**Kick-off: caged light-show quadcopter**

Our customer is a brand that sells online to event companies, who fly drones in formation at night. They need a small quadcopter with caged propellers and a colour lamp. We plan 10,000 a year. Each ships by parcel, and we expect most returns to be for broken propellers and cages.

What it must do:

- Hover for 18 minutes with the lamp on. Flight itself may draw 85 W. The customer's chargers take 14.4 V lithium-ion packs.
- Fit a transport rack slot of 350 x 350 x 150 mm and weigh at most 500 g, ready to fly.
- Give 650 lm in any colour, seen from below and from all sides.
- Hold its place within 10 cm on corrected satellite fixes, in a steady wind of 8 m/s.
- Take commands over the show's 2.4 GHz Wi-Fi at 500 m.
- Work outdoors from -20 to 55 °C, to IP54. Crews change batteries in the rain.
- Keep its blades off other drones, cables and a hand that brushes past.
- Land on level, hard ground at 1 m/s without a stand.
- Let one gloved hand change the battery without tools, with no more than 20 N to release it.
- Let a crew replace a propeller or any broken cage piece with hand tools in ten minutes.

The maker is a plastics moulder with a small machine shop and a circuit-board line. Its moulds can carry two side slides at most. Final assembly is by hand, with screwdrivers.

The designer's answer:

**What hover asks for**

I aim for 450 g, or 4.4 N, which is 1.1 N per rotor. Power rises with mass to the power 1.5. If 450 g draws 85 W, then 500 g draws 100 W, so the mass limit can't be used up.

The lamp adds about 10 W. Eighteen minutes therefore take 95 W x 0.3 h = 28.5 Wh. Four 3.6 V, 3 Ah cells in series hold 43 Wh and give the required 14.4 V. Three would hold 32 Wh, leave almost no reserve and miss the voltage.

**The largest propeller that fits the rack**

Ideal hover power falls as diameter grows. With 130 mm propellers it is about 26 W, which leaves a fair allowance for blade, motor and driver losses within 85 W. At 102 mm the same losses would bring the draw to about 108 W. Propellers of 152 mm, with the same gaps and cages, would make the drone 359 mm wide, which is too much.

So the motors stand on a 150 mm square, with 20 mm between blade circles. Over the latch blocks the drone is 315 mm wide.

**Rotors under the arms**

With rotors above the arms, the rear corners of the hull would reach about 10 mm inside the blade circles. I hang the motors instead. The blades turn about 41 mm above the ground, below the hull's flanks, and the lower shell tapers to a narrow tail between them. The gap there is about 5 mm at rest. This also leaves the deck free for battery and antenna.

**A cage in three layers**

A closed cage in one piece can't leave a simple mould. I split it at blade height:

- Four upper guards, each one piece with its arm and motor seat, in PA6-GF30 for stiffness.
- One flat belt frame round all four rotors, in PA6.
- Four lower baskets that are also the landing feet, in tougher unfilled PA6.

Each basket has four latch blocks. They hold the belt in a channel and hook over the guard's ears. A fifth leg snaps into the belt's inner ring. The belt's inner face is 14 mm outside the blade tips. Bars are six-sided and widest at mid-height, so both mould halves release them.

At full speed a rotor lifts about 2.3 N. On the 52 mm from motor to socket this bends the arm by 120 N mm. The highest stress is about 17 MPa, where the arm thins to 1.7 mm near its root. Moist glass-filled nylon breaks at about 100 MPa, but the sharp step there needs a radius and a fatigue sum.

**Direct drive, with a limit on full thrust**

Hover needs roughly 0.014 N m at 11,000 rpm, or 16 W at each shaft. The 1504 motor is rated at 0.018 N m and 28 W by estimate, which its supplier must confirm. Its 1,600 rpm/V means about 0.006 N m per ampere, so 5 A gives the 0.03 N m peak. A gearbox would add mass and noise for nothing.

All four at peak and 16,000 rpm would need 200 W of shaft power. The battery current is held to 16 A, or 230 W, which leaves too little for losses. I expect rather less than twice the weight in thrust.

Stator and magnets are bought. The base and bell are turned from 6061-T6, and two flanged 2 x 5 x 2.5 mm bearings carry a hardened 420 stainless shaft. Thrust presses the rotor toward its base, and a clip holds it at rest. One M3 lock nut holds each propeller.

**A battery that drops in from above**

The lamp occupies the underside, so the pack goes in through the deck. Its cells lie two by two in a PC-ABS V0 case. A grip stands on the cap, with one latch behind it. Thumb and finger free the pack and lift it in one movement.

Rain will enter round the pack, so it sits in a moulded tub with a drain at each end. The tub's rim seals against the deck, and a soft gasket surrounds the power plug.

**Dry electronics, warm lamp**

The ASA shells meet at the underside of the arms, which are clamped in sockets between them. Die-cut foam seals the seam, and eight screws squeeze it.

Inside a closed hull the motor drivers need a way out for their heat. One die-cast sink reaches through the floor to them and carries the lamp board below. Its fins and wall give about 50 cm². At an assumed 50 W/m²K, 10 W from the lamp warms it by 10 / (50 x 0.005) = 40 K, before driver losses. Whether that suits a mild night depends on these, still to be worked out; at 55 °C the lamp must dim. A blown polycarbonate dome spreads the light downward and sideways.

**Sky, compass and radio**

A 25 mm patch antenna doesn't fit the 19 mm of deck ahead of the battery, and the grip would stand beside it. A helical antenna on a mast clears the grip, which ends at 102 mm; the radome ends at 134 mm. The compass sits at the antenna's foot, away from the battery leads. The Wi-Fi whip hangs inside the dome, below the metal.

**Boards and wires**

The power board lies over the sink and the flight board stands on soft grommets before the tub. Three 0.9 mm leads from each motor run in a channel under the arm, pinched by small ribs. The link and mast cables have slack, so they can be plugged in before the hull closes.

**What the moulds ask for**

At this volume moulds pay for all structural plastics. The battery cap needs two slides for its grip grooves; the tub and case need one each. Gaskets are cut from sheet, and the dome is blown because its neck is narrower than its body.

**Building and opening it**

Lamp and power board are fixed to the lower shell first. The arms with their motors follow, then the tub with the flight board, and the upper shell with its mast. The belt is screwed on from below, then come propellers and baskets.

A propeller change needs only one basket off. A new guard needs all baskets and the belt off, the hull opened and the tub lifted, because the motor plugs lie beneath it.

**Check against the brief**

- Size: met, 315 x 315 x 134 mm in a slot of 350 x 350 x 150 mm.
- Mass: not shown. It is 450 g of 500 g by estimate, without the changes below, whose mass has to be added up; to be weighed.
- 18 minutes and 85 W: to be tested. The sum uses two-thirds of the nominal energy. Cold cells give less, and above about 45 °C the controller may land early. If a warm test confirms it, the pack needs cells that heat up less or bear more, as air at 55 °C hardly cools cells with the usual limit of 60 °C. The changes to cage and lamp add about 3 W for every 10 g, and 450 g already takes the whole 85 W, so their mass must be saved on other parts.
- 14.4 V: met, 4 x 3.6 V; whether the customer's chargers fit the XT30 plug must be asked.
- Parcel: the 43 Wh pack still needs its UN 38.3 transport tests, and the boxed drone a drop test.
- 650 lm in any colour: missed for pure colours, which light only some of the emitters. All together give about 750 lm by estimate on a mild night, to be tested from below and all sides. At 55 °C the lamp dims to about half and misses too. More emitters of each colour, a stronger supply and a larger sink have to be worked out, as blue, at roughly 40 lm/W, would take about 16 W; if room, mass or flight time rules them out, would the buyer accept less light there?
- Holding place, wind and Wi-Fi range: to be tested.
- IP54 and -20 to 55 °C: to be tested. The motors are open and rely on varnished windings. During a battery change rain can fall into the upturned power plug, which needs a cover or drain.
- Blade guarding: missed at the outer sides, where the spokes stand about 80 mm apart and let fingers in. Missed from above too: toward the hull only the arm covers each rotor, so a hand or a cable can get in there. Bars must close that side too, and every gap must keep out cables and the fingers of a hand that brushes past; the spacing, and its cost in mass and power, has to be worked out.
- Landing at 1 m/s: to be tested. The dome clears the ground by only 7 mm, so level ground matters, and how far the cage springs has to be worked out.
- Battery release: the latch alone meets it by calculation, at about 13 N of the 20 N allowed; the plug's pull and one-handed use are to be tested with gloves.
- Repairs: propeller, basket and belt to be timed; the belt needs all four baskets off. The basket hooks have no press tabs and must be pried back. Missed for the guard, which is a workshop job. The upper cage must become a piece of its own, screwed to the motor seat, so that it comes off with the hull shut. That costs mass and another mould.

Two more points are open. The belt is no handle: the whole weight on one 65 mm free span gives about 43 MPa, near the yield of moist nylon. Crews will lift by it all the same, so it needs a thicker section. The battery plug is rated at 15 A, so the controller's 16 A must come down or get a time limit.

I haven't put these changes into the model that follows. The cage and the lamp hold up its release; the pack waits for its warm test.

design.py (build123d, millimetres) builds the pieces and their assembly, and ends with product, the parts list, where each made piece names the folder of its shop programs. Its other words: bodies: what moves as one, the first standing still; joins: how the copies of a body hold; joints: a tree, each at 0 in the pose drawn; after: joints that move first; holds_by: the pair that keeps a setting, or hand, or load; stops: copies that meet at the end of a range; cables: drawn only; order: each copy with the way it comes from, and how far; show: about six seconds of the product at work; comes_out: pulls right out; limbs: a latch, tab or flap that bends as part of its piece; yearly: how many are made in a year; spec: the ratings, loads, sizes and flows of such a product; drives: what moves each axis; balances: it walks, flies, swims or balances. Part 1 of 3:

FILE: design.py
"""Caged light-show quadcopter: four hanging rotors, a helical RTK antenna and a colour lamp."""
import functools
import math

from build123d import *


# ---- Airframe. Heights are above the floor; radii of the cages are from their motor's axis.
MOTOR_XY = 75
ARM_REACH = MOTOR_XY * math.sqrt(2)
DIAGONALS = (45, 135, 225, 315)
SPOKES = (-92.5, -31, 31, 92.5)  # from the outward diagonal
BAR_W, BAR_H, BAR_FLAT, KNEE_R = 2.7, 2.6, 2.0, 5
DRAFT, ROUND_DRAFT, FINE_DRAFT, SHUT_OFF_DRAFT = 1, 0.8, 0.6, 3
PILOT_D, CLEAR_D, BOSS_D = 1.6, 2.3, 4.4  # for 2 mm screws

# ---- Belt frame
BELT_Z, BELT_R, BELT_W = 40.3, 80.4, 2.0
RING_R, RING_W = 32.3, 2.6
PIPS, PIP_D, PIP_H = (39, 42, 65.5, 69, 92, 95.5), 1.7, 1.3
RING_SCREWS = [(i * 8.5, j * 32.4) for i in (-1, 1) for j in (-1, 1)]
RING_BOSS_D, RING_BOSS_TOP = 6, 43
RING_HEAD_D, RING_HEAD_Z, PEG_BOSS_D = 4.1, 39.9, 4  # the screws go in from below, and all bosses pass over the dome
PEG_X, PEG_W, PEG_T, PEG_PLAY, PEG_LEDGE_Z = ARM_REACH - RING_R, 2.9, 1.4, 0.3, 40  # each basket's inner leg snaps into the ring
PEG_BARB, PEG_BARB_Z, PEG_RETURN = 0.5, 40.5, 60  # the barbs' backs slope, so that a firm pull frees the leg
FORK_LOW, FORK_ROOT, FORK_GAP = 34.4, 35.3, 1
BELT_LOW, BELT_TOP = BELT_Z - BAR_H / 2, BELT_Z + BAR_H / 2

# ---- Basket
FOOT_R, FOOT_Z = 29.5, BAR_H / 2
LEG = [(FOOT_R, FOOT_Z), (49, FOOT_Z), (76.1, 25.3), (76.9, 39.6)]
SIDE_LEG = [LEG[0], (52.5, FOOT_Z), *LEG[2:]]
INNER_LEG = [(FOOT_R, FOOT_Z), (44.5, FOOT_Z), (73.5, 36), (73.9, 41)]
BLOCK_W, BLOCK_IN, BLOCK_OUT, BLOCK_LOW, BLOCK_TOP = 20, 77, 82.7, 35.8, 42.8
CHANNEL_IN, CHANNEL_OUT = 78.7, 81.5
HOOK_Y, HOOK_W, HOOK_T, HOOK_ROOT, HOOK_Z, HOOK_TOP, BARB = 3.7, 2.0, 0.9, 37.2, 43.9, 45.7, 0.75
HOOK_SLOT_W, HOOK_WINDOW, HOOK_PLAY = 4.4, (1.1, 2.1), 0.25

# ---- Upper guard
SPOKE_Z, CHORD_R = 60.8, 50
SPOKE = [(CHORD_R, SPOKE_Z), (62.2, SPOKE_Z), (76.3, 52.6), (78.2, 42)]
SEAT_R, SEAT_LOW_R, SEAT_LOW, SEAT_TOP = 10.25, 9.5, 53.5, 63.5
SEAT_WEB, SEAT_WEB_TOP, SEAT_BORE_R, SEAT_CUP_R = 57.5, 59.5, 8.15, 8.7
CAP_R, CAP_BORE_R, CAP_BORE_TOP, CAP_TOP = 3.8, 2.6, 60.2, 61.4  # covers the shaft's clip
ARM_W, ARM_LOW, ARM_TOP, SEAT_DRAIN_W = 6.8, 56.2, 59.3, 3.8
ARM_TIP = 2.9  # a flat beyond the root's screw, for the gate
LEAD_WAY_W, LEAD_WAY_TOP, LEAD_EXIT, ARM_SCREW = 2.9, 57.6, 44, 35.5  # the last two from the body's middle
LEAD_D, LEAD_GRIPS, GRIP_W, RIB_D = 0.9, (56, 68, 80, 90), 2.5, 1.2  # ribs pinch the three leads in their way
EAR_W, EAR_IN, EAR_OUT, EAR_TOP, EAR_R = 14.5, 78.85, 81.4, 45.8, 2.9

# ---- Motor: 1504 outrunner, 9 slots, 12 poles
BELL_D, BELL_LOW, BELL_TOP, BELL_BOSS_D, HUB_TOP = 20.5, 46.2, 52.2, 8.6, 44
BELL_BORE, BELL_STEP_D, BELL_FLOOR, MAGNET_Z = 19, 17.6, 47.2, 48.2
VENT_D, VENT_R, VENTS, DRIVE_PIN_D, DRIVE_PIN_R, DRIVE_HOLE_D = 3, 6.6, 6, 1.2, 2.9, 1.4
STATOR_D, STATOR_H, STATOR_Z, AIR_GAP, WINDING = 15, 4, 48.5, 0.2, 0.8
BASE_D, BASE_FLANGE_Z, BASE_NECK_D, BASE_TUBE_D, MOTOR_PCD = 16, 54.5, 8, 6.6, 12
BEARING_D, BEARING_BORE, BEARING_H, BEARING_FLANGE_D, BEARING_FLANGE_H = 5, 2, 2.5, 6.2, 0.6  # MF52ZZ
BALL_D, BALL_PCD = 0.8, 3.4
SHAFT_D, SHAFT_LOW, SHAFT_TOP, THREAD_TOP = 3, 33.4, 59.6, 39.5
SHAFT_PRESS, COLLAR_D, COLLAR_H, SHOULDER_D = 0.03, 4.2, 0.5, 2.8
BEARING_SEAT_D = BEARING_D + 0.02  # the outer rings are bonded with retaining compound
JOURNAL_D = BEARING_BORE - 0.01  # slides through the inner rings
SHIM_T, END_PLAY = 0.2, 0.05  # the shim is picked from 0.1 to 0.3 for this play
CLIP_GROOVE_D, CLIP_T = 1.5, 0.4  # DIN 6799
LOWER_BEARING_Z, UPPER_BEARING_TOP = STATOR_Z - BEARING_FLANGE_H, SEAT_WEB + BEARING_FLANGE_H
CLIP_Z = UPPER_BEARING_TOP + SHIM_T + END_PLAY
CHAMFER, BORE_LEAD = 0.3, 0.15

# ---- Propeller, 5.1 x 3 inch. Rows: radius, chord, blade angle, thickness, height of the chord's middle
HUB_D, HUB_LOW, HUB_BORE, EDGE_T = 10.4, 38, 3.1, 0.8
BLADE = [(3.5, 6, 30, 2.0, 40.7), (9, 8.5, 31, 1.9, 40.8), (15, 11.5, 29, 1.7, 41.1), (22, 13.5, 26, 1.6, 41.3),
         (29, 13.8, 22, 1.5, 41.3), (36, 13.2, 19, 1.5, 41.2), (43, 12, 16, 1.4, 41), (50, 10.4, 14, 1.4, 40.8),
         (56, 8.6, 12, 1.4, 40.6), (61, 6.4, 11, 1.3, 40.4), (65, 2.8, 10, 1.3, 40.2)]
BLADE_LINE = 90
HAND_DOT_D, HAND_DOT_R, HAND_DOT_LOW = 2, 15, 39.9  # under the clockwise propellers, and under the sockets of their arms

# ---- Body. Plans: half width, half front, front y, y where the side starts and ends, half rear, rear y
WALL, SEAM_Z, LIP_Z, FLOOR_Z, FLOOR_T, CORNER_R = 1.3, ARM_LOW, 55, 44, 1.1, 6
DECK_Z, DECK_T, DECK_KNEE_Y, DECK_FALL = 87, 1.2, -31.5, 2.7
FACE_Y, FACE_LEAN, FACE_HALF, TAIL_Y, TAIL_LEAN = -48.3, 10.5, 17.5, 57.5, 6
BAND_Z = 59
FLARE = [(BAND_Z, 30.9), (63, 28.8), (68, 27.2), (74, 26), (81, 25), (88, 24.3)]  # height, half width
SEAM_HALF = 31.3
FLOOR_PLAN = (23.7, 11, -45.5, -22, 24, 6, 53)  # the narrow tail keeps clear of the rear blades
SOCKET = [(36, 19, 64.4), (39.5, 16, 63.2), (43, 13.6, 62.4), (46.5, 11.9, 61.8), (50, 10.6, 61.2), (54, 9.8, 60.6)]  # from the body's middle, width, top
SOCKET_END, SOCKET_RIBS = 53.8, (49.4, 52.6)  # the ribs centre the arm
GUSSET_Y, GUSSET_T, GUSSET_X, GUSSET_LOW = 4.8, 1.2, 25.2, 58  # two gussets carry each socket's legs up the wall inside
FLANK_SCREWS = [(-26.9, 42), (26.9, 42)]  # hold the straight wall down behind the rear sockets
WAIST_SCREWS = [(x, -18.5) for x, _ in FLANK_SCREWS]  # keep the seam's gasket squeezed behind the front sockets; the driver passes the dome
SHELL_SCREWS = [(-8.3, -50.7), (8.3, -50.7), (-12.5, 57.7), (12.5, 57.7), *FLANK_SCREWS, *WAIST_SCREWS]
WELL_D, WELL_TOP, WELL_GROOVE_W, WELL_GROOVE_LEAN = 4.8, 54.4, 3.6, 17
LIP_STEP, LIP_PROUD = 1.1, 0.3
TONGUE_H, TONGUE_PLAY = 1.2, 0.25
GASKET_T, GASKET_GAP, GASKET_PASS = 0.8, 0.5, 48.5  # self-adhesive closed-cell foam
ARM_SEAL_R, ARM_SEAL_W, ARM_SEAL_GAP = 47, 3, 0.58  # foam tape over each arm, where the gasket passes under it
WASHER_D, SPOUT_D, SPOUT_BORE = 5.6, 5, 3  # foam washers under the bay's drains and the mast's cable way
DRAINS, GUTTER_W, GUTTER_DEEP = [(9.6, -24.6), (-11.2, 40)], 2.6, 0.5  # one at each end of the bay
BELT_POST_D, BELT_POST_TOP, BELT_POST_CAP = 4, 49.1, 0.7  # blind bosses for the belt's screws
PIN_WELL, PIN_WELL_DEEP = (12.4, 4), 0.9  # in the floor, under the pins of the battery's inlet
VENT, VENT_HOLE_D, MEMBRANE_D, MEMBRANE_T = (-9.6, -24.6), 2, 6, 0.3

# ---- Mast
MAST_Y, BRACKET_W, BRACKET_LOW, BRACKET_T, BRACKET_TOP, BRACKET_BACK = -41.6, 26.4, 60.8, 1.4, 88.2, -30
MAST_SOCKET_D, MAST_SOCKET_TOP, COLLAR_OUT_D, COLLAR_TOP, RADOME_D, RADOME_TOP = 22.3, 94, 20.9, 100.9, 19, 134
MAST_WALL, SPIGOT_D, SPIGOT_TOP, MAST_SCREW_X = 1.1, 18.6, 99, 5.8
MAST_PAD_T, MAST_PAD_HALF, MAST_PAD_BACK = 1.8, 14, -32.2  # the deck is thicker under the mast
ANTENNA_BOARD_D, ANTENNA_BOARD_T = 18.2, 0.8
HELIX_D, HELIX_H, HELIX_PITCH, HELIX_PIN_D, HELIX_PIN_R = 13, 30, 36, 0.8, 5.6
HELIX_PIN_ANGLES = (90, 195, 345)  # signal and two grounds, which fit one way only
COAX_PAD, MAST_PADS = (-0.8, 0), (0.6, 2.2)  # where the mast's two cables are soldered to the antenna board
KEY_W, KEY_PLAY = 2, 0.1  # a key on the spigot points the compass forward
ANTENNA_Z = SPIGOT_TOP + ANTENNA_BOARD_T

# ---- Lamp
SINK_LOW, SINK_R, FIN_HALF = 35.5, 20.3, 24
FIN_R = 28.5
FINS, FIN_T = 40, 1.6
SINK_BORE_R, SINK_PLATE_Z, PEDESTAL_R, PEDESTAL_TOP, SINK_SCREW_Y = 18.7, 42.4, 18, 45.1, 21.5
SINK_GASKET_R, SINK_EAR_D, SINK_LAND_D, THERMAL_PAD_T = 19.3, 6, 3.6, 1
LAMP_BOARD_D, LAMP_BOARD_T, LAMP_SCREW_R, LAMP_SCREW_ANGLES = 36, 1.6, 14, (90, 210, 330)
LAMP_PAD_T, LAMP_HOLE_D = 0.2, 2.2
LAMP_Z = SINK_PLATE_Z - LAMP_PAD_T
SINK_TAPPED, SINK_DRILLED = 4.4, 6
LAMP_SLOT, LAMP_SLOT_Y, LAMP_LEADS = (11, 4), -2, (-3.6, -1.8, 0, 1.8)
WHIP_X, WHIP_D, WHIP_L, WHIP_FERRULE_D = 3.8, 0.9, 30, 1.2  # a quarter wave at 2.4 GHz, inside the dome
DOME_WALL, DOME_NECK_R, DOME_NECK_TOP, DOME_SHOULDER_R, DOME_R, DOME_WAIST_Z, DOME_LOW = 1.0, 18.6, 38.5, 25.5, 30.1, 16, 7.3

# ---- Battery, 4S1P 18650. Only its cap shows.
CELL_D, CELL_L, CELL_PITCH, CELL_Y, CELL_Z = 18.4, 65, 18.6, -27.6, 60.5
BUTTON_D, RING_T = 7.4, 0.3  # the plus pole stands through its insulating ring
SPACER_L, SPACER_REACH, SPACER_BORE, SPACER_YS = 10, 6.4, 5.2, (-12, 16)
BEAD_D, BEAD_L, BEAD_X, BEAD_Y, BEAD_LEADS = 2, 4, 5.05, 29, 1.4  # the thermistor lies between two cells
PACK_WALL, PACK_LOW, PACK_SEAM, PACK_HALF, PACK_FRONT, PACK_REAR, PACK_R = 1.0, 50.3, 81, 19.7, -28.9, 48.6, 10.3
LEAD_IN, FUNNEL_H = 0.8, 2  # on the pack's lower ends, the bay's mouth and the window for the inlet
CAP_RISE, CAP_HIP, CAP_WALL, CAP_NOSE_HALF, CAP_NOSE_SWEEP = 6.55, 6.55, 1.15, 14, 5
GRIP_Y, GRIP_L, GRIP_D, GRIP_TOP = 8, 32, 11, 102  # over the pack's centre of mass
GRIP_GROOVES, GROOVE_W, GROOVE_DEEP = (95.4, 97.7, 100), 1.6, 0.7
LATCH_W, LATCH_Y, LATCH_T, LATCH_ROOT, LATCH_BARB, LATCH_PLAY, LATCH_SWING = 12, 50.8, 2, 68, 1.1, 0.3, 5.5
LATCH_KNEE, LATCH_TOP, LATCH_LEAN, LATCH_RIBS = 84, 93, 1.2, (86.2, 88.8)  # a thumb here and a finger before the grip free the pack and lift it
STRIP_W, STRIP_L, STRIP_T, TAIL_W, TAB_RISE, TAIL_L = 7, 25, 0.2, 2.5, 7.5, 3.6
TAB_HOLE_D, TAB_BEND_R, WELD_SLOT = 1.5, 0.4, (2.5, 1)
PACK_BOARD, PACK_BOARD_Y, PACK_BOARD_LOW, PACK_RIB_X, CELL_PAD_T = (32, 27), 39.5, 57, 8.4, 2
BAY_PLAY, BAY_PART_Z, BAY_WALL, BAY_LUG_X, BAY_LUG_T = 0.3, 61.5, 1.5, 24.6, 1.3
BAY_RIB_PLAY, BAY_RIB_W, BAY_RIB_TOP, BAY_RIB_X, BAY_RIB_YS = 0.1, 2, 79, 13, (-18, 34)  # ribs centre the pack and keep it from pitching
BAY_FEET, FOOT_D, FOOT_PLAY, BAY_GASKET_W = [(-4.4, -21), (4.4, -21)], 2, 0.1, 1.8
PLUG_GASKET_W, PLUG_GASKET_T, PLUG_GASKET_GAP = 2, 2, 1.3  # still squeezed by a fifth when the pack hangs on its latch
XT30, XT30_Y, XT30_H, XT30_PLAY = (13.6, 5.2), 43.2, 10.7, 0.3  # Amass XT30(2+2)
XT30_PINS = [(-0.8, 0, 1.6), (4.2, 0, 1.6), (-4.8, -1, 0.7), (-4.8, 1, 0.7)]  # minus, plus and two for data: x, y, diameter
PIN_CROP = 1  # under the board

# ---- Boards
BOARD_T, POWER_Z = 1.0, 45.9
POWER_PLAN = (21.8, 9.8, -43.3, -21.5, 21.5, 8.8, 48.6)
BOARD_PROPS = [*BAY_FEET, (-4, XT30_Y + 3.7), (4, XT30_Y + 3.7)]  # under the bay's feet and collar, where the battery is pushed in
SINK_SCREWS = [(0, -SINK_SCREW_Y), (0, SINK_SCREW_Y)]
MOTOR_PLUG_X, MOTOR_PLUG_Y, LAMP_PLUG_Y, LINK_PLUG_Y = 15, 16.8, -12.8, -38.2
FLIGHT_BOARD, FLIGHT_HOLES, FLIGHT_Y, FLIGHT_Z = (37, 32), 25.5, -36.3, 68.3
FLIGHT_LINK, FLIGHT_COAX, FLIGHT_MAST, FLIGHT_RADIO = (0, -12.4), (-14.5, 4), (6.5, 11.5), (-3, 4.9)
RADIO, RADIO_SOCKET = (13.2, 12.5, 2.4), (4.6, 2.4)  # ESP32-C6-MINI-1U
GROMMET_D, GROMMET_H, GROMMET_NECK = 5.6, 3.3, 4
SLEEVE_D, SLEEVE_L, SLEEVE_FLANGE_D, SLEEVE_FLANGE_T = 3, 3, 5, 0.6
POWER_TOP = POWER_Z + BOARD_T

MIN_Z = (Align.CENTER, Align.CENTER, Align.MIN)


# ======================================================================== helpers
def tan(degrees):
    return math.tan(math.radians(degrees))


def polar(r, degrees, z=0):
    return Vector(r * math.cos(math.radians(degrees)), r * math.sin(math.radians(degrees)), z)


def level(z):
    return Plane.XY.offset(z)


def outline(plane, points):
    with BuildSketch(plane) as sketch:
        with BuildLine():
            Polyline(*points, close=True)
        make_face()
    return sketch.sketch


def discs(plane, d, places=((0, 0),)):
    with BuildSketch(plane) as sketch:
        with Locations(*places):
            Circle(d / 2)
    return sketch.sketch


def patch(plane, x0, x1, y0, y1, r=0):
    with BuildSketch(plane) as sketch:
        with Locations(((x0 + x1) / 2, (y0 + y1) / 2)):
            RectangleRounded(x1 - x0, y1 - y0, r) if r else Rectangle(x1 - x0, y1 - y0)
    return sketch.sketch


def pillar(x0, x1, y0, y1, z0, z1, draft=FINE_DRAFT):
    """A block that has these sizes at z0 and narrows toward z1 by the draft."""
    lean = abs(z1 - z0) * tan(draft)
    with BuildPart() as block:
        loft([patch(level(z0), x0, x1, y0, y1), patch(level(z1), x0 + lean, x1 - lean, y0 + lean, y1 - lean)], ruled=True)
    return block.part


def post(x, y, d, z0, z1, draft=ROUND_DRAFT):
    """A round boss or core pin that is d across at z0 and narrows toward z1 by the draft."""
    with BuildPart() as pin:
        side = [(x, z0), (x + d / 2, z0), (x + d / 2 - abs(z1 - z0) * tan(draft), z1), (x, z1)]
        revolve(outline(Plane.XZ.offset(-y), side), Axis((x, y, 0), (0, 0, 1)))
    return pin.part


def pilots(places, z, depth):
    """Cored holes for thread-forming screws, from their mouths at z."""
    return [post(x, y, PILOT_D + 0.05, z, z + depth) for x, y in places]


def bar_section(at, heading, width=BAR_W, over=BAR_H / 2):
    """The six-sided section of a cage bar, widest at the mould's parting."""
    half, flat = width / 2, (width - BAR_W + BAR_FLAT) / 2
    plane = Plane(at, x_dir=Vector(0, 0, 1).cross(heading), z_dir=heading)
    return outline(plane, [(-half, 0), (-flat, -BAR_H / 2), (flat, -BAR_H / 2), (half, 0), (flat, over), (-flat, over)])


def bent_bar(points):
    with BuildPart() as bar:
        with BuildLine(Plane.XZ) as path:
            FilletPolyline(*points, radius=KNEE_R)
        sweep(bar_section((points[0][0], 0, points[0][1]), Vector(1, 0, 0)), path.wire())
    return bar.part


def straight_bar(a, b):
    with BuildPart() as bar:
        extrude(bar_section(a, (b - a).normalized()), (b - a).length, dir=(b - a).normalized())
    return bar.part


def plan(z, sizes, inset=0.0):
    """The eight-sided plan of the body at one height, with round corners."""
    half, nose, front, start, end, tail, rear = sizes
    side = [(nose, front), (half, start), (half, end), (tail, rear)]
    with BuildSketch(level(z)) as sketch:
        Polygon(*side, *[(-x, y) for x, y in reversed(side)], align=None)
        if inset:
            offset(amount=-inset, kind=Kind.INTERSECTION)
        fillet(sketch.vertices(), CORNER_R - inset)
    return sketch.sketch


def face_y(z):
    return FACE_Y - (DECK_Z - z) * tan(FACE_LEAN)


def deck_z(y):
    return DECK_Z - max(y - DECK_KNEE_Y, 0) * tan(DECK_FALL)


def shell_plan(z, half):
    rear = TAIL_Y + (DECK_Z - z) * tan(TAIL_LEAN)
    return half, FACE_HALF, face_y(z), -33.5, rear - 8, half - 6, rear


def above_deck(drop=0.0):
    """All that lies above the deck, which falls toward the tail."""
    with BuildPart() as sky:
        extrude(outline(Plane.YZ, [*[(y, deck_z(y) - drop) for y in (-70, DECK_KNEE_Y, 70)], (70, 100), (-70, 100)]), 50, both=True)
    return sky.part


# ======================================================================== cages
def peg_window(z, beyond=0.0):
    """From the ledge in the ring to z: the way for a basket's peg, or the wider room for its barbs."""
    deep, wide = (PEG_T + PEG_PLAY) / 2, (PEG_W + PEG_PLAY) / 2 + beyond
    return pillar(RING_R - deep, RING_R + deep, -wide, wide, PEG_LEDGE_Z, z, -DRAFT)


def make_belt_frame():
    """Four arcs round the propellers, tied by four bars to a ring round the lamp."""
    cusp = MOTOR_XY + math.sqrt(BELT_R**2 - MOTOR_XY**2)
    half_arc = math.degrees(math.atan2(cusp / math.sqrt(2), cusp / math.sqrt(2) - ARM_REACH))
    with BuildPart() as arc:
        revolve(bar_section(polar(BELT_R, -half_arc, BELT_Z), polar(1, 90 - half_arc), BELT_W), Axis.Z, 2 * half_arc)
    with BuildPart() as belt:
        revolve(bar_section((RING_R, 0, BELT_Z), Vector(0, 1, 0), RING_W), Axis.Z)
        with PolarLocations(ARM_REACH, 4, DIAGONALS[0]):
            add(arc.part)
        with PolarLocations(0, 4):
            add(straight_bar(Vector(RING_R, 0, BELT_Z), Vector(cusp, 0, BELT_Z)))
            add(post(cusp, 0, BAR_W + 0.7, BELT_LOW, BELT_TOP, 0))
            for r in PIPS:
                add(post(r, 0, PIP_D, BELT_TOP, BELT_TOP + PIP_H, 15))
        with BuildSketch(level(BELT_LOW)):
            with PolarLocations(RING_R, 4, DIAGONALS[0]):
                SlotCenterToCenter(PEG_W, PEG_BOSS_D, rotation=90)
        extrude(amount=BAR_H)
        with PolarLocations(0, 4, DIAGONALS[0]):
            add([peg_window(BELT_LOW), peg_window(BELT_TOP, PEG_BARB)], mode=Mode.SUBTRACT)
        for x, y in RING_SCREWS:
            add(post(x, y, RING_BOSS_D, BELT_Z, RING_BOSS_TOP, DRAFT))
            add(post(x, y, RING_BOSS_D, BELT_Z, BELT_LOW))
            add(post(x, y, RING_HEAD_D, BELT_LOW, RING_HEAD_Z), mode=Mode.SUBTRACT)
        extrude(discs(level(RING_HEAD_Z), CLEAR_D, RING_SCREWS), RING_BOSS_TOP - RING_HEAD_Z, mode=Mode.SUBTRACT)
        add(post(0, RING_R, BAR_FLAT + 0.4, BELT_LOW, BELT_LOW - 0.4))  # pad for the gate
    return belt.part


def hook_window(y):
    """The opening under a hook, through which the mould forms its barb."""
    long, wide = HOOK_WINDOW
    face, sides = ((HOOK_Z - BLOCK_LOW) * tan(draft) for draft in (FINE_DRAFT, SHUT_OFF_DRAFT))
    with BuildPart() as window:
        loft([patch(level(BLOCK_LOW), CHANNEL_IN - face, CHANNEL_IN + long + sides, y - wide / 2 - sides, y + wide / 2 + sides),
              patch(level(HOOK_Z), CHANNEL_IN, CHANNEL_IN + long, y - wide / 2, y + wide / 2)], ruled=True)
    return window.part


def latch_block():
    """A channel that takes the belt, with two hooks that catch the guard's ear above it."""
    lean = (BLOCK_TOP - BLOCK_LOW) * tan(DRAFT)
    with BuildPart() as block:
        extrude(outline(Plane.XZ, [
            (BLOCK_IN, BLOCK_LOW), (BLOCK_OUT - 0.4, BLOCK_LOW), (BLOCK_OUT, BELT_LOW), (BLOCK_OUT - lean, BLOCK_TOP),
            (CHANNEL_OUT + lean / 2, BLOCK_TOP), (CHANNEL_OUT, BELT_LOW), (CHANNEL_IN, BELT_LOW), (CHANNEL_IN - lean / 2, BLOCK_TOP),
            (BLOCK_IN + lean, BLOCK_TOP)]), BLOCK_W, both=True)
        add(pillar(70, 90, -BLOCK_W / 2, BLOCK_W / 2, BLOCK_LOW, BLOCK_TOP), mode=Mode.INTERSECT)
        for y in (-HOOK_Y, HOOK_Y):
            add(pillar(70, CHANNEL_IN + 0.3, y - HOOK_SLOT_W / 2, y + HOOK_SLOT_W / 2, BLOCK_TOP, HOOK_ROOT), mode=Mode.SUBTRACT)
            back, tip = CHANNEL_IN - HOOK_T, CHANNEL_IN + BARB
            with BuildPart(mode=Mode.PRIVATE) as hook:
                extrude(outline(Plane.XZ, [(back - 0.15, HOOK_ROOT), (tip, HOOK_ROOT), (tip, HOOK_Z + 0.3), (CHANNEL_IN - 0.2, HOOK_TOP), (back, HOOK_TOP)]), BLOCK_W, both=True)
                add(pillar(70, 90, y - HOOK_W / 2, y + HOOK_W / 2, HOOK_ROOT, HOOK_TOP), mode=Mode.INTERSECT)
            add(hook.part)
            add(hook_window(y), mode=Mode.SUBTRACT)
    return block.part


def fork_gap():
    """The slit that lets the two halves of the peg spring together."""
    with BuildPart() as gap:
        add(pillar(PEG_X - 2 * BAR_H, PEG_X + BAR_H, -FORK_GAP / 2, FORK_GAP / 2, FORK_ROOT, BELT_TOP, -SHUT_OFF_DRAFT))
        fillet(gap.edges().filter_by(Axis.X).group_by(Axis.Z)[0], 0.4)
    return gap.part


def barbed_peg():
    """The head of the inner leg: a shoulder under the ring, and two barbs over its ledge."""
    half, back = PEG_W / 2, PEG_X - BAR_H / 2 - (BELT_LOW - FORK_LOW) * tan(SHUT_OFF_DRAFT)
    neck = PEG_BARB_Z - PEG_BARB / tan(PEG_RETURN)
    side = [(half, BELT_LOW), (half + (neck - BELT_LOW) * tan(DRAFT), neck), (half + PEG_BARB, PEG_BARB_Z), (BAR_W / 2, BELT_TOP)]
    with BuildPart() as peg:
        extrude(outline(Plane.YZ.offset(PEG_X), [*side, *[(-y, z) for y, z in reversed(side)]]), PEG_T, both=True)
        add(pillar(PEG_X - PEG_T / 2, PEG_X + PEG_T / 2, -PEG_W, PEG_W, BELT_LOW, BELT_TOP, SHUT_OFF_DRAFT), mode=Mode.INTERSECT)
        loft([patch(level(FORK_LOW), back, back + BAR_H / 2, -BAR_W / 2, BAR_W / 2), patch(level(BELT_LOW), PEG_X - BAR_H / 2, PEG_X + BAR_H / 2, -half, half)], ruled=True)
    return peg.part


def make_basket():
    """The lower cage and landing foot of one rotor; +x points away from the body."""
    corners = [polar(FOOT_R, a, FOOT_Z) for a in (*SPOKES, 180)]
    block = latch_block()
    with BuildPart() as inner_leg:
        add(bent_bar(INNER_LEG))
        split(bisect_by=level(BELT_LOW), keep=Keep.BOTTOM)
        add(barbed_peg())
        add(fork_gap(), mode=Mode.SUBTRACT)
    with BuildPart() as basket:
        for a, b in zip(corners, corners[1:] + corners[:1]):
            add(straight_bar(a, b))
        extrude(discs(Plane.XY, BAR_W + 0.7, [(c.X, c.Y) for c in corners]), BAR_H)
        for angle in SPOKES:
            add(bent_bar(SIDE_LEG if abs(angle) > 45 else LEG), rotation=(0, 0, angle))
            add(block, rotation=(0, 0, angle))
        add(inner_leg.part, rotation=(0, 0, 180))
    return basket.part


def guard_spoke():
    """One spoke from the motor seat to its ear, which holds the belt down in a latch block."""
    with BuildPart() as ear:
        with BuildSketch(Plane.YZ.offset(EAR_IN)) as shape:
            with Locations((0, BELT_TOP + 0.05)):
                Rectangle(EAR_W, EAR_TOP - BELT_TOP - 0.05, align=(Align.CENTER, Align.MIN))
            fillet(shape.vertices().group_by(Axis.Y)[-1], EAR_R)
        extrude(amount=EAR_OUT - EAR_IN)
        for y in (-HOOK_Y, HOOK_Y):
            extrude(patch(level(HOOK_Z - HOOK_PLAY), EAR_IN, EAR_IN + 1.4, y - HOOK_W / 2 - 0.2, y + HOOK_W / 2 + 0.2), 3, mode=Mode.SUBTRACT)
            extrude(outline(Plane.XZ.offset(-y), [(EAR_OUT, BLOCK_TOP + 0.1), (EAR_OUT + 0.8, BLOCK_TOP + 0.1), (EAR_OUT + 0.3, EAR_TOP - 0.4), (EAR_OUT, EAR_TOP - 0.4)]), 0.45, both=True)
    with BuildPart() as spoke:
        add(bent_bar(SPOKE))
        extrude(outline(Plane.XZ, [(77.2, 49.6), (78.1, 49.6), (EAR_OUT - 0.4, EAR_TOP), (EAR_OUT - 0.4, BLOCK_TOP), (78.3, BLOCK_TOP)]), 0.9, both=True)
        split(bisect_by=level(BLOCK_TOP + 0.05), keep=Keep.TOP)
        add(ear.part)
        root = bar_section((SEAT_CUP_R + 0.5, 0, SPOKE_Z), Vector(1, 0, 0), over=SEAT_TOP - SPOKE_Z - 0.05)
        loft([root, bar_section((CHORD_R, 0, SPOKE_Z), Vector(1, 0, 0))], ruled=True)
    return spoke.part


def make_guard():
    """Motor seat, arm and upper cage of one rotor; +x points away from the body."""
    root, exit_x = ARM_SCREW - ARM_REACH, LEAD_EXIT - ARM_REACH
    corners = [polar(CHORD_R, a, SPOKE_Z) for a in SPOKES]
    spoke = guard_spoke()
    with BuildPart() as guard:
        revolve(outline(Plane.XZ, [(0, SEAT_LOW), (SEAT_LOW_R, SEAT_LOW), (SEAT_R, SPOKE_Z - 0.3), (SEAT_R - 0.1, SEAT_TOP), (0, SEAT_TOP)]), Axis.Z)
        with BuildSketch(level(ARM_TOP)):
            with Locations((root / 2, 0)):
                SlotCenterToCenter(-root, ARM_W)
        extrude(amount=ARM_LOW - ARM_TOP, taper=DRAFT)
        extrude(outline(Plane.XZ, [(-SEAT_R - 4.5, ARM_TOP), (-SEAT_CUP_R, ARM_TOP), (-SEAT_CUP_R, SEAT_TOP - 1.2), (-SEAT_R - 1, SEAT_TOP - 1.2)]), ARM_W / 2 - 0.1, both=True)
        for angle in SPOKES:
            add(spoke, rotation=(0, 0, angle))
        for a, b in zip(corners, corners[1:]):
            add(straight_bar(a, b))
        # cup for the screw heads, with a drain over the arm
        revolve(outline(Plane.XZ, [(CAP_R, SEAT_WEB_TOP), (SEAT_CUP_R, SEAT_WEB_TOP), (SEAT_CUP_R + 0.15, SEAT_TOP), (0, SEAT_TOP), (0, CAP_TOP), (CAP_R - 0.1, CAP_TOP)]), Axis.Z, mode=Mode.SUBTRACT)
        add(pillar(-SEAT_R - 6, -SEAT_CUP_R + 1, -SEAT_DRAIN_W / 2, SEAT_DRAIN_W / 2, SEAT_TOP, SEAT_WEB_TOP), mode=Mode.SUBTRACT)
        # seat of the motor base, relief for bearing flange and clip
        relief = BEARING_FLANGE_D / 2 + 0.2
        revolve(outline(Plane.XZ, [(0, SEAT_LOW), (SEAT_BORE_R + 0.15, SEAT_LOW), (SEAT_BORE_R, SEAT_WEB), (relief, SEAT_WEB), (relief - 0.1, UPPER_BEARING_TOP + 0.15),
                                   (CAP_BORE_R, UPPER_BEARING_TOP + 0.15), (CAP_BORE_R - 0.1, CAP_BORE_TOP), (0, CAP_BORE_TOP)]), Axis.Z, mode=Mode.SUBTRACT)
        extrude(discs(level(SEAT_WEB), CLEAR_D, [polar(MOTOR_PCD / 2, a) for a in DIAGONALS]), SEAT_WEB_TOP - SEAT_WEB, mode=Mode.SUBTRACT)
        # way for the motor's leads under the arm, and the screw at its root
        extrude(patch(level(ARM_LOW), root - ARM_W, root - ARM_TIP, -ARM_W, ARM_W), ARM_TOP - ARM_LOW, mode=Mode.SUBTRACT)
        add(pillar(exit_x - 1, -SEAT_BORE_R + 1, -LEAD_WAY_W / 2, LEAD_WAY_W / 2, SEAT_LOW, LEAD_WAY_TOP), mode=Mode.SUBTRACT)
        extrude(patch(level(ARM_LOW), root - ARM_W, exit_x, -ARM_W, ARM_W), LEAD_WAY_TOP - ARM_LOW, mode=Mode.SUBTRACT)
        extrude(patch(level(ARM_LOW), exit_x, GASKET_PASS - ARM_REACH, -ARM_W, ARM_W), GASKET_GAP, mode=Mode.SUBTRACT)
        add([post(r - ARM_REACH, j * (GRIP_W + RIB_D) / 2, RIB_D, LEAD_WAY_TOP, ARM_LOW) for r in LEAD_GRIPS for j in (-1, 1)])
        add(post(root, 0, BOSS_D, LEAD_WAY_TOP, ARM_LOW))
        extrude(discs(level(ARM_LOW), CLEAR_D, [(root, 0)]), ARM_TOP - ARM_LOW, mode=Mode.SUBTRACT)
    return guard.part


# ======================================================================== motor and propeller
def make_motor_base():
    """Carries both bearings and the stator"""
    bore, tube, neck, flange = BEARING_SEAT_D / 2, BASE_TUBE_D / 2, BASE_NECK_D / 2, BASE_D / 2
    with BuildPart() as base:
        revolve(outline(Plane.XZ, [
            (bore, STATOR_Z + BORE_LEAD), (bore + BORE_LEAD, STATOR_Z), (tube - 0.2, STATOR_Z), (tube, STATOR_Z + 0.2), (tube, STATOR_Z + STATOR_H), (neck, STATOR_Z + STATOR_H), (neck, BASE_FLANGE_Z),
            (flange, BASE_FLANGE_Z), (flange, SEAT_WEB - CHAMFER), (flange - CHAMFER, SEAT_WEB), (bore + BORE_LEAD, SEAT_WEB), (bore, SEAT_WEB - BORE_LEAD)]), Axis.Z)
        extrude(discs(level(BASE_FLANGE_Z), 2, [polar(MOTOR_PCD / 2, a) for a in DIAGONALS]), SEAT_WEB - BASE_FLANGE_Z, mode=Mode.SUBTRACT)  # M2
    return base.part


def make_motor_bell():
    r, bore, boss = BELL_D / 2, SHAFT_D / 2, BELL_BOSS_D / 2
    with BuildPart() as bell:
        revolve(outline(Plane.XZ, [
            (bore, HUB_TOP), (boss - CHAMFER, HUB_TOP), (boss, HUB_TOP + CHAMFER), (boss, BELL_LOW), (r - CHAMFER, BELL_LOW), (r, BELL_LOW + CHAMFER), (r, BELL_TOP),
            (BELL_BORE / 2 + 0.2, BELL_TOP), (BELL_BORE / 2, BELL_TOP - 0.2), (BELL_BORE / 2, MAGNET_Z), (BELL_STEP_D / 2, MAGNET_Z), (BELL_STEP_D / 2, BELL_FLOOR),
            (bore + CHAMFER, BELL_FLOOR), (bore, BELL_FLOOR - CHAMFER)]), Axis.Z)
        with BuildSketch(level(BELL_LOW)):
            with PolarLocations(VENT_R, VENTS, 30):
                Circle(VENT_D / 2)
        extrude(amount=BELL_FLOOR - BELL_LOW, mode=Mode.SUBTRACT)
        extrude(discs(level(HUB_TOP), DRIVE_HOLE_D, [(-DRIVE_PIN_R, 0), (DRIVE_PIN_R, 0)]), BELL_FLOOR - HUB_TOP, mode=Mode.SUBTRACT)
    return bell.part


def make_motor_shaft():
    """M3 at the lower end; the nut draws propeller and bell against the collar."""
    r, seat, journal, groove = SHAFT_D / 2, (SHAFT_D + SHAFT_PRESS) / 2, JOURNAL_D / 2, CLIP_GROOVE_D / 2
    with BuildPart() as shaft:
        revolve(outline(Plane.XZ, [
            (0, SHAFT_LOW), (r - 0.4, SHAFT_LOW), (r, SHAFT_LOW + 0.4), (r, HUB_TOP), (seat, HUB_TOP + CHAMFER), (seat, BELL_FLOOR), (COLLAR_D / 2, BELL_FLOOR),
            (COLLAR_D / 2, BELL_FLOOR + COLLAR_H), (SHOULDER_D / 2, BELL_FLOOR + COLLAR_H), (SHOULDER_D / 2, LOWER_BEARING_Z), (journal, LOWER_BEARING_Z),
            (journal, CLIP_Z - END_PLAY), (groove, CLIP_Z - END_PLAY), (groove, CLIP_Z + CLIP_T), (journal, CLIP_Z + CLIP_T),
            (journal, SHAFT_TOP - 0.2), (journal - 0.2, SHAFT_TOP), (0, SHAFT_TOP)]), Axis.Z)
    return shaft.part


def make_stator():
    """Nine wound teeth"""
    with BuildPart() as stator:
        with BuildSketch():
            Circle(STATOR_D / 2)
            Circle(STATOR_D / 2 - 0.6, mode=Mode.SUBTRACT)
            with PolarLocations(STATOR_D / 2, 9, 20):
                Rectangle(2, 1.2, mode=Mode.SUBTRACT)
            with PolarLocations(5.5, 9):
                Rectangle(3.2, 1.4)
            Circle(BASE_NECK_D / 2 + 0.1)
            Circle(BASE_TUBE_D / 2 + 0.02, mode=Mode.SUBTRACT)
        extrude(amount=STATOR_H)
        with BuildSketch(Plane.YZ.offset(4.3), mode=Mode.PRIVATE) as turns:
            with Locations((0, STATOR_H / 2)):
                RectangleRounded(2.9, STATOR_H + 2 * WINDING, 1.1)
        coil = extrude(turns.sketch, 2.4, mode=Mode.PRIVATE)
        with PolarLocations(0, 9):
            add(coil)
    return stator.part


def make_magnet_ring():
    """Twelve magnets in a steel ring"""
    with BuildPart() as ring:
        with BuildSketch():
            Circle(BELL_BORE / 2 - 0.02)
            Circle(STATOR_D / 2 + AIR_GAP, mode=Mode.SUBTRACT)
            with PolarLocations(STATOR_D / 2 + AIR_GAP, 12):
                Rectangle(2.2, 0.8, mode=Mode.SUBTRACT)
        extrude(amount=BELL_TOP - MAGNET_Z)
    return ring.part


def make_bearing_outer_ring():
    r, flange = BEARING_D / 2, BEARING_FLANGE_D / 2
    with BuildPart() as ring:
        revolve(outline(Plane.XZ, [(1.65, 0), (flange, 0), (flange, BEARING_FLANGE_H), (r, BEARING_FLANGE_H), (r, BEARING_H - 0.1), (r - 0.1, BEARING_H), (1.65, BEARING_H)]), Axis.Z)
        with Locations((0, 0, BEARING_H / 2)):
            Torus(BALL_PCD / 2, BALL_D / 2 + 0.02, mode=Mode.SUBTRACT)
    return ring.part


def washer(bore, outside, thickness):
    with BuildPart() as ring:
        with BuildSketch():
            Circle(outside / 2)
            Circle(bore / 2, mode=Mode.SUBTRACT)
        extrude(amount=thickness)
    return ring.part


def make_bearing_inner_ring():
    with BuildPart() as ring:
        add(washer(BEARING_BORE, 3.2, BEARING_H))
        with Locations((0, 0, BEARING_H / 2)):
            Torus(BALL_PCD / 2, BALL_D / 2)
    return ring.part


def make_shim():
    return washer(BEARING_BORE + 0.05, 3, SHIM_T)


def make_shaft_clip():
    with BuildPart() as clip:
        with BuildSketch():
            Circle(2)
            Circle(CLIP_GROOVE_D / 2, mode=Mode.SUBTRACT)
            Polygon((0, -0.64), (0.9, -0.64), (2.2, -1.1), (2.2, 1.1), (0.9, 0.64), (0, 0.64), align=None, mode=Mode.SUBTRACT)
        extrude(amount=CLIP_T)
    return clip.part


def blade_section(r, chord, angle, thickness, z):
    """A flat-bottomed aerofoil; the leading edge, toward +y, is the higher one."""
    edge = polar(chord / 2, angle)
    at = lambda share, rise: (edge.X * share, z + edge.Y * share + rise)
    crown = (thickness - EDGE_T) / math.cos(math.radians(angle))
    with BuildSketch(Plane.YZ.offset(r)) as section:
        with BuildLine():
            Polyline(at(1, EDGE_T / 2), at(1, -EDGE_T / 2), at(-1, -EDGE_T / 2), at(-1, EDGE_T / 2))
            Spline(at(-1, EDGE_T / 2), at(-0.45, EDGE_T / 2 + 0.7 * crown), at(0.25, EDGE_T / 2 + crown), at(0.75, EDGE_T / 2 + 0.65 * crown), at(1, EDGE_T / 2))
        make_face()
    return section.sketch


@functools.cache
def make_propeller_ccw():
    middle = (HUB_LOW + HUB_TOP) / 2
    with BuildPart() as blade:
        loft([blade_section(*row) for row in BLADE])
    with BuildPart() as propeller:
        revolve(outline(Plane.XZ, [(HUB_BORE / 2, HUB_LOW), (HUB_D / 2 - 0.1, HUB_LOW), (HUB_D / 2, middle), (HUB_D / 2 - 0.1, HUB_TOP), (HUB_BORE / 2, HUB_TOP)]), Axis.Z)
        with PolarLocations(0, 2):
            add(blade.part)
            add(post(DRIVE_PIN_R, 0, DRIVE_PIN_D, HUB_TOP, HUB_TOP + 1.2, 3))  # drive pins
    return propeller.part


def make_propeller_cw():
    with BuildPart() as propeller:
        add(make_propeller_ccw())
        mirror(about=Plane.XZ, mode=Mode.REPLACE)
        add([post(i * HAND_DOT_R, 0, HAND_DOT_D + 0.6, BLADE[2][4] + 0.6, HAND_DOT_LOW, 10) for i in (-1, 1)])
    return propeller.part


# ======================================================================== body
# Foam seals the hull's joints; its other screw holes are shut by the faces that the screws clamp.
@functools.cache
def upper_body(inset=0.0):
    """The skin of the upper shell, or with an inset the room inside it."""
    with BuildPart() as body:
        loft([plan(z, shell_plan(z, half), inset) for z, half in FLARE])
        loft([plan(z, shell_plan(z, half), inset) for z, half in ((SEAM_Z, SEAM_HALF), FLARE[0])], ruled=True)
        add(above_deck(inset * DECK_T / WALL), mode=Mode.SUBTRACT)
    return body.part


def bay_mouth():
    """Outline of the deck's opening for the battery and its latch."""
    grow = (DECK_Z - PACK_LOW) * tan(FINE_DRAFT) + BAY_PLAY
    half, rear, notch = PACK_HALF + grow, PACK_REAR + grow, LATCH_W / 2 + 0.8
    side = [(half, PACK_FRONT - grow), (half, rear), (notch, rear), (notch, LATCH_Y + LATCH_T + 0.2)]
    return [*side, *[(-x, y) for x, y in reversed(side)]]


def on_deck(drop=0.0):
    return Plane(Pos(0, 0, deck_z(0) - drop) * Rot(-DECK_FALL, 0, 0))


def mouth_lead_in():
    """The chamfer round the deck's opening."""
    (half, front), (_, rear) = bay_mouth()[:2]
    with BuildPart() as funnel:
        loft([patch(on_deck(LEAD_IN - grow), -half - grow, half + grow, front - grow, rear + grow) for grow in (-0.2, LEAD_IN + 0.2)], ruled=True)
    return funnel.part


def socket_section(r, width, top):
    half, lean = width / 2, (top - SEAM_Z) * tan(3) + (width - SOCKET[-1][1]) / 3
    with BuildSketch(Plane.YZ.offset(r)) as section:
        Polygon((-half, SEAM_Z), (half, SEAM_Z), (half - lean, top), (lean - half, top), align=None)
        fillet(section.vertices().group_by(Axis.Y)[-1], width / 10)
    return section.sketch


def seam_band(z, inset):
    """Where the gasket lies: on the lower shell's rim, outside its tongue, and out into the arms' sockets."""
    rim = shell_plan(SEAM_Z, SEAM_HALF)
    side = [(min(r, GASKET_PASS - 0.1) - inset, width / 2 - 4 * inset) for r, width, _ in SOCKET[:-1]]
    with BuildSketch(level(z)) as band:
        add(plan(0, rim, inset))
        with PolarLocations(0, 4, DIAGONALS[0]):
            Polygon(*[(r, -y) for r, y in side], *reversed(side), align=None)
        add(plan(0, rim, WALL + TONGUE_PLAY - 0.05 - inset), mode=Mode.SUBTRACT)
    return band.sketch


def make_shell_gasket():
    """Between the shells, and under the arms and their leads"""
    with BuildPart() as gasket:
        extrude(seam_band(0, 0.05), GASKET_T, dir=(0, 0, 1))
    return gasket.part


def make_arm_seal():
    """Wraps the top and sides of an arm; a bead of silicone fills the way round the leads beneath it"""
    half, low = ARM_W / 2, SEAM_Z + GASKET_T
    with BuildPart() as seal:
        with BuildSketch(Plane.YZ) as section:
            Polygon((-half - GASKET_T, low), (half + GASKET_T, low), (half + GASKET_T, ARM_TOP + GASKET_T), (-half - GASKET_T, ARM_TOP + GASKET_T), align=None)
            fillet(section.vertices().group_by(Axis.Y)[-1], GASKET_T / 2)
            Polygon((0.04 - half, low), (half - 0.04, low), (half, ARM_TOP), (-half, ARM_TOP), align=None, mode=Mode.SUBTRACT)
        extrude(amount=ARM_SEAL_W / 2, both=True)
    return seal.part


def seal_pocket(grow=0.0):
    long, wide = ARM_SEAL_W / 2 + 0.15 + grow, ARM_W / 2 + ARM_SEAL_GAP + grow
    return pillar(ARM_SEAL_R - long, ARM_SEAL_R + long, -wide, wide, SEAM_Z, ARM_TOP + ARM_SEAL_GAP + grow)

def make_upper_shell():
    with BuildPart() as socket:
        loft([socket_section(*row) for row in SOCKET])
        add(pillar(0, SOCKET_END, -20, 20, SEAM_Z, DECK_Z, 2), mode=Mode.INTERSECT)
    with BuildPart() as gussets:
        with PolarLocations(0, 4, DIAGONALS[0]):
            add([pillar(GUSSET_X, SOCKET_END, y - GUSSET_T / 2, y + GUSSET_T / 2, GUSSET_LOW, PACK_SEAM, -FINE_DRAFT) for y in (-GUSSET_Y, GUSSET_Y)])
        add(pillar(-GUSSET_X, GUSSET_X, -TAIL_Y, TAIL_Y, GUSSET_LOW, PACK_SEAM), mode=Mode.SUBTRACT)
    with BuildPart() as room:
        add(upper_body(WALL))
        add(gussets.part, mode=Mode.SUBTRACT)
        for x, y in SHELL_SCREWS:
            add(post(x, y, BOSS_D + 0.6, DECK_Z, SEAM_Z), mode=Mode.SUBTRACT)
        for x, y in FLANK_SCREWS:  # each boss is tied to the nearer gusset; those at the waist stand on theirs
            add(pillar(x - GUSSET_T / 2, x + GUSSET_T / 2, abs(x) + GUSSET_Y * math.sqrt(2), y, GUSSET_LOW, PACK_SEAM, -FINE_DRAFT), mode=Mode.SUBTRACT)
        for x, y in FLANK_SCREWS + WAIST_SCREWS:  # and all are tied to the wall
            add(pillar(*sorted((x, math.copysign(SEAM_HALF + 1, x))), y - BOSS_D / 3, y + BOSS_D / 3, SEAM_Z + GASKET_T, PACK_SEAM, -FINE_DRAFT), mode=Mode.SUBTRACT)
        add(pillar(-MAST_PAD_HALF, MAST_PAD_HALF, FACE_Y - 2, MAST_PAD_BACK, DECK_Z, DECK_Z - MAST_PAD_T, 20), mode=Mode.SUBTRACT)
    with BuildPart() as shell:
        add(upper_body())
        fillet([e for e in shell.edges() if e.bounding_box().min.Z > PACK_SEAM and abs(e.center().X) + abs(e.center().Y - DECK_KNEE_Y) > 1], 0.9)
        with PolarLocations(0, 4, DIAGONALS[0]):
            add(socket.part)
        add(room.part, mode=Mode.SUBTRACT)
        with PolarLocations(0, 4, DIAGONALS[0]):
            add(pillar(ARM_SCREW, SOCKET_END + 1, -ARM_W / 2 - 0.2, ARM_W / 2 + 0.2, SEAM_Z, ARM_TOP + 0.05, DRAFT), mode=Mode.SUBTRACT)
            add(seal_pocket(), mode=Mode.SUBTRACT)
            add([post(r, j * (ARM_W + RIB_D) / 2, RIB_D, ARM_TOP + 0.1, SEAM_Z) for r in SOCKET_RIBS for j in (-1, 1)])
        extrude(seam_band(SEAM_Z, -0.05), GASKET_GAP, dir=(0, 0, 1), mode=Mode.SUBTRACT)
        extrude(outline(level(PACK_SEAM), bay_mouth()), 10, dir=(0, 0, 1), mode=Mode.SUBTRACT)
        add(mouth_lead_in(), mode=Mode.SUBTRACT)
        add(pilots(SHELL_SCREWS, SEAM_Z, 7.2), mode=Mode.SUBTRACT)
        extrude(discs(level(DECK_Z), CLEAR_D, [(-MAST_SCREW_X, MAST_Y), (MAST_SCREW_X, MAST_Y)]), -MAST_PAD_T, mode=Mode.SUBTRACT)
        extrude(discs(level(DECK_Z), SPOUT_BORE, [(0, MAST_Y)]), -MAST_PAD_T, mode=Mode.SUBTRACT)
    return shell.part


@functools.cache
def lower_body(inset=0.0):
    """The skin of the lower shell under its lip, or with an inset the room inside it."""
    rim, lift = shell_plan(SEAM_Z, SEAM_HALF), 0.6 * inset
    top = plan(LIP_Z + lift, rim, LIP_STEP + 1.15 * inset)
    with BuildPart() as body:
        loft([plan(FLOOR_Z + lift, FLOOR_PLAN, 0.75 * inset), top], ruled=True)
        if inset:
            split(bisect_by=level(FLOOR_Z + inset * FLOOR_T / WALL), keep=Keep.TOP)
            extrude(top, SEAM_Z + TONGUE_H - LIP_Z - lift)
    return body.part


def screw_well(x, y, grow=0.0):
    """The recess in the sloping wall in which a shell screw sits; a flat groove runs on from it down to the floor, except beside the power board."""
    half, back, drop = WELL_GROOVE_W / 2 + grow, WELL_D / 2 - 0.9 + grow, WELL_TOP + grow - FLOOR_Z + 1
    lean, wider = drop * tan(WELL_GROOVE_LEAN), drop * tan(DRAFT)
    with BuildPart() as well:
        with BuildSketch(level(WELL_TOP + grow)):
            with Locations((0, 3)):
                SlotCenterToCenter(6, WELL_D + 2 * grow, rotation=90)
        extrude(amount=drop, dir=(0, 0, -1), taper=-DRAFT)
        if (x, y) not in WAIST_SCREWS:
            loft([patch(level(WELL_TOP + grow), -half, half, -back, 3), patch(level(FLOOR_Z - 1), -half - wider, half + wider, -back - lean, 3)], ruled=True)
    return Pos(x, y) * Rot(0, 0, math.copysign(90, -x) if (x, y) in FLANK_SCREWS + WAIST_SCREWS else 180 * (y < 0)) * well.part


def pin_well(wall=0.0):
    """The dent in the floor under the inlet's pins, or with a wall its outside."""
    long, wide = (size / 2 + wall for size in PIN_WELL)
    top = FLOOR_Z + FLOOR_T
    with BuildPart() as well:
        extrude(patch(level(top), -long, long, XT30_Y - wide, XT30_Y + wide, 1 + wall), PIN_WELL_DEEP + wall, dir=(0, 0, -1), taper=5)
    return well.part


def washer_seat(grow=0.0):
    """A flat for the rear drain's washer in the foot of the sloping wall"""
    return post(*DRAINS[1], WASHER_D + 0.2 + 2 * grow, FLOOR_Z + FLOOR_T - grow, POWER_Z, -SHUT_OFF_DRAFT)


ARM_SCREWS = [(p.X, p.Y) for p in (polar(ARM_SCREW, a) for a in DIAGONALS)]
BAY_SCREWS = [(-BAY_LUG_X, 0), (BAY_LUG_X, 0)]


def make_lower_shell():
    rim = shell_plan(SEAM_Z, SEAM_HALF)
    with BuildPart() as socket:
        with BuildSketch(level(LIP_Z)):
            with BuildLine():
                side = Spline(*[(min(r, SOCKET_END), width / 2 + 0.1) for r, width, _ in SOCKET])
                mirror(side, about=Plane.XZ)
                for end in (0, 1):
                    Line(side @ end, ((side @ end).X, -(side @ end).Y))
            make_face()
        extrude(amount=SEAM_Z - LIP_Z, dir=(0, 0, 1))
    with BuildPart() as tongue:
        extrude(plan(SEAM_Z, rim, WALL + TONGUE_PLAY), TONGUE_H)
        with PolarLocations(SOCKET_END - 10, 4, DIAGONALS[0]):
            Box(20, ARM_W + 0.4, ARM_TOP, align=MIN_Z, mode=Mode.SUBTRACT)
        extrude(discs(level(SEAM_Z), BOSS_D + 3.6, SHELL_SCREWS), TONGUE_H, mode=Mode.SUBTRACT)
    with BuildPart() as room:
        add(lower_body(WALL))
        for x, y in SHELL_SCREWS:
            add(screw_well(x, y, FLOOR_T), mode=Mode.SUBTRACT)
            add(post(x, y, WELL_D + 1.6, WELL_TOP, SEAM_Z), mode=Mode.SUBTRACT)
        for x, y in ARM_SCREWS:
            add(post(x, y, BOSS_D + 0.3, FLOOR_Z, SEAM_Z, DRAFT), mode=Mode.SUBTRACT)
        for x, y in BAY_SCREWS:
            add(post(x, y, BOSS_D + 0.4, FLOOR_Z, SEAM_Z + TONGUE_H, DRAFT), mode=Mode.SUBTRACT)
        for x, y in SINK_SCREWS:
            add(post(x, y, BOSS_D + 0.4, FLOOR_Z, POWER_Z), mode=Mode.SUBTRACT)
        for x, y in RING_SCREWS:
            add(post(x, y, RING_BOSS_D, FLOOR_Z, POWER_Z), mode=Mode.SUBTRACT)
            add(post(x, y, BELT_POST_D, POWER_Z, BELT_POST_TOP), mode=Mode.SUBTRACT)
        for x, y in BOARD_PROPS:
            add(post(x, y, FOOT_D, FLOOR_Z, POWER_Z), mode=Mode.SUBTRACT)
    with BuildPart() as shell:
        add(lower_body())
        fillet(shell.edges().group_by(Axis.Z)[0], 1.5)
        extrude(plan(LIP_Z, rim, -LIP_PROUD), SEAM_Z - LIP_Z)
        with PolarLocations(0, 4, DIAGONALS[0]):
            add(socket.part)
        add(tongue.part)
        add(pin_well(FLOOR_T))
        add(room.part, mode=Mode.SUBTRACT)
        add(pin_well(), mode=Mode.SUBTRACT)
        add(washer_seat(), mode=Mode.SUBTRACT)
        add([post(x, y, BOSS_D + 0.6, FLOOR_Z, RING_BOSS_TOP) for x, y in RING_SCREWS])
        add(pilots(RING_SCREWS, RING_BOSS_TOP, BELT_POST_TOP - BELT_POST_CAP - RING_BOSS_TOP), mode=Mode.SUBTRACT)
        add([post(p.X, p.Y, HAND_DOT_D, LIP_Z, LIP_Z - 0.4, 10) for p in (polar(SOCKET_END - 3, a) for a in DIAGONALS[1::2])])
        for x, y in BAY_SCREWS:
            add(post(x, y, BOSS_D - 0.1, SEAM_Z + TONGUE_H, BAY_PART_Z, DRAFT))
        for x, y in SHELL_SCREWS:
            add(screw_well(x, y), mode=Mode.SUBTRACT)
        extrude(discs(level(WELL_TOP), CLEAR_D, SHELL_SCREWS), 3, mode=Mode.SUBTRACT)
        add(pilots(ARM_SCREWS, SEAM_Z, -6), mode=Mode.SUBTRACT)
        add(pilots(BAY_SCREWS, BAY_PART_Z, -8), mode=Mode.SUBTRACT)
        extrude(discs(level(FLOOR_Z), CLEAR_D, SINK_SCREWS), 3, mode=Mode.SUBTRACT)
        extrude(discs(level(FLOOR_Z), 2 * PEDESTAL_R + 0.4), FLOOR_T, mode=Mode.SUBTRACT)
        extrude(discs(level(FLOOR_Z), SPOUT_BORE, DRAINS), FLOOR_T, mode=Mode.SUBTRACT)
        extrude(discs(level(FLOOR_Z), VENT_HOLE_D, [VENT]), FLOOR_T, mode=Mode.SUBTRACT)
    return shell.part


def make_foam_washer():
    return washer(SPOUT_BORE, WASHER_D, GASKET_T)


def make_vent_membrane():
    """Lets the barometer breathe"""
    with BuildPart() as membrane:
        Cylinder(MEMBRANE_D / 2, MEMBRANE_T, align=MIN_Z)
    return membrane.part


# ======================================================================== mast
def bracket_saddle(proud):
    """Side view of the bracket: down the shell's face and back over its deck."""
    top, out = DECK_Z + proud * (BRACKET_TOP - DECK_Z), proud * BRACKET_T
    return [(face_y(BRACKET_LOW) - out, BRACKET_LOW), (face_y(top) - out, top), (BRACKET_BACK, top), (BRACKET_BACK, BRACKET_LOW)]


def make_mast_bracket():
    lean = (MAST_SOCKET_TOP - BRACKET_LOW - 1) * tan(ROUND_DRAFT)
    screws = [(-MAST_SCREW_X, MAST_Y), (MAST_SCREW_X, MAST_Y)]
    with BuildPart() as bracket:
        extrude(outline(Plane.YZ, bracket_saddle(1)), BRACKET_W, both=True)
        add(pillar(-BRACKET_W / 2 - 0.15, BRACKET_W / 2 + 0.15, -60, 0, BRACKET_LOW, BRACKET_TOP), mode=Mode.INTERSECT)
        fillet([e for e in bracket.edges() if e.center().Y < BRACKET_BACK - 1 and e.center().Z > BRACKET_LOW + 1], 0.6)
        add(post(0, MAST_Y, MAST_SOCKET_D + 2 * lean, BRACKET_LOW + 1, MAST_SOCKET_TOP))
        add(post(0, MAST_Y, SPIGOT_D, MAST_SOCKET_TOP, SPIGOT_TOP))
        extrude(outline(Plane.YZ, [*bracket_saddle(0)[:2], (0, DECK_Z), (0, BRACKET_LOW)]), BRACKET_W, both=True, mode=Mode.SUBTRACT)
        add(post(0, MAST_Y, MAST_SOCKET_D + 2 * lean - 2 * MAST_WALL, BRACKET_LOW + 1, MAST_SOCKET_TOP - MAST_WALL), mode=Mode.SUBTRACT)
        add(post(0, MAST_Y, SPIGOT_D - 2 * MAST_WALL, SPIGOT_TOP, MAST_SOCKET_TOP), mode=Mode.SUBTRACT)
        with BuildSketch(level(SPIGOT_TOP)):
            with Locations((0, MAST_Y)):
                Circle(ANTENNA_BOARD_D / 2 + KEY_PLAY)
                Circle(SPIGOT_D / 2 - MAST_WALL, mode=Mode.SUBTRACT)
                Rectangle(KEY_W, SPIGOT_D, align=(Align.CENTER, Align.MIN), mode=Mode.INTERSECT)
        extrude(amount=ANTENNA_BOARD_T - KEY_PLAY)
        for x, y in screws:
            add(post(x, y, BOSS_D, MAST_SOCKET_TOP - MAST_WALL, DECK_Z))
        # the cable's way ends on a foam washer, and webs tie it to the bosses
        add(post(0, MAST_Y, SPOUT_D + 0.4, MAST_SOCKET_TOP - MAST_WALL, DECK_Z + GASKET_GAP))
        add(pillar(-MAST_SCREW_X, MAST_SCREW_X, MAST_Y - MAST_WALL / 2, MAST_Y + MAST_WALL / 2, MAST_SOCKET_TOP - MAST_WALL, DECK_Z + GASKET_T + 0.5))
        add(pilots(screws, DECK_Z, MAST_SOCKET_TOP - DECK_Z), mode=Mode.SUBTRACT)
        add(post(0, MAST_Y, SPOUT_BORE + 0.2, DECK_Z, MAST_SOCKET_TOP), mode=Mode.SUBTRACT)
    return bracket.part
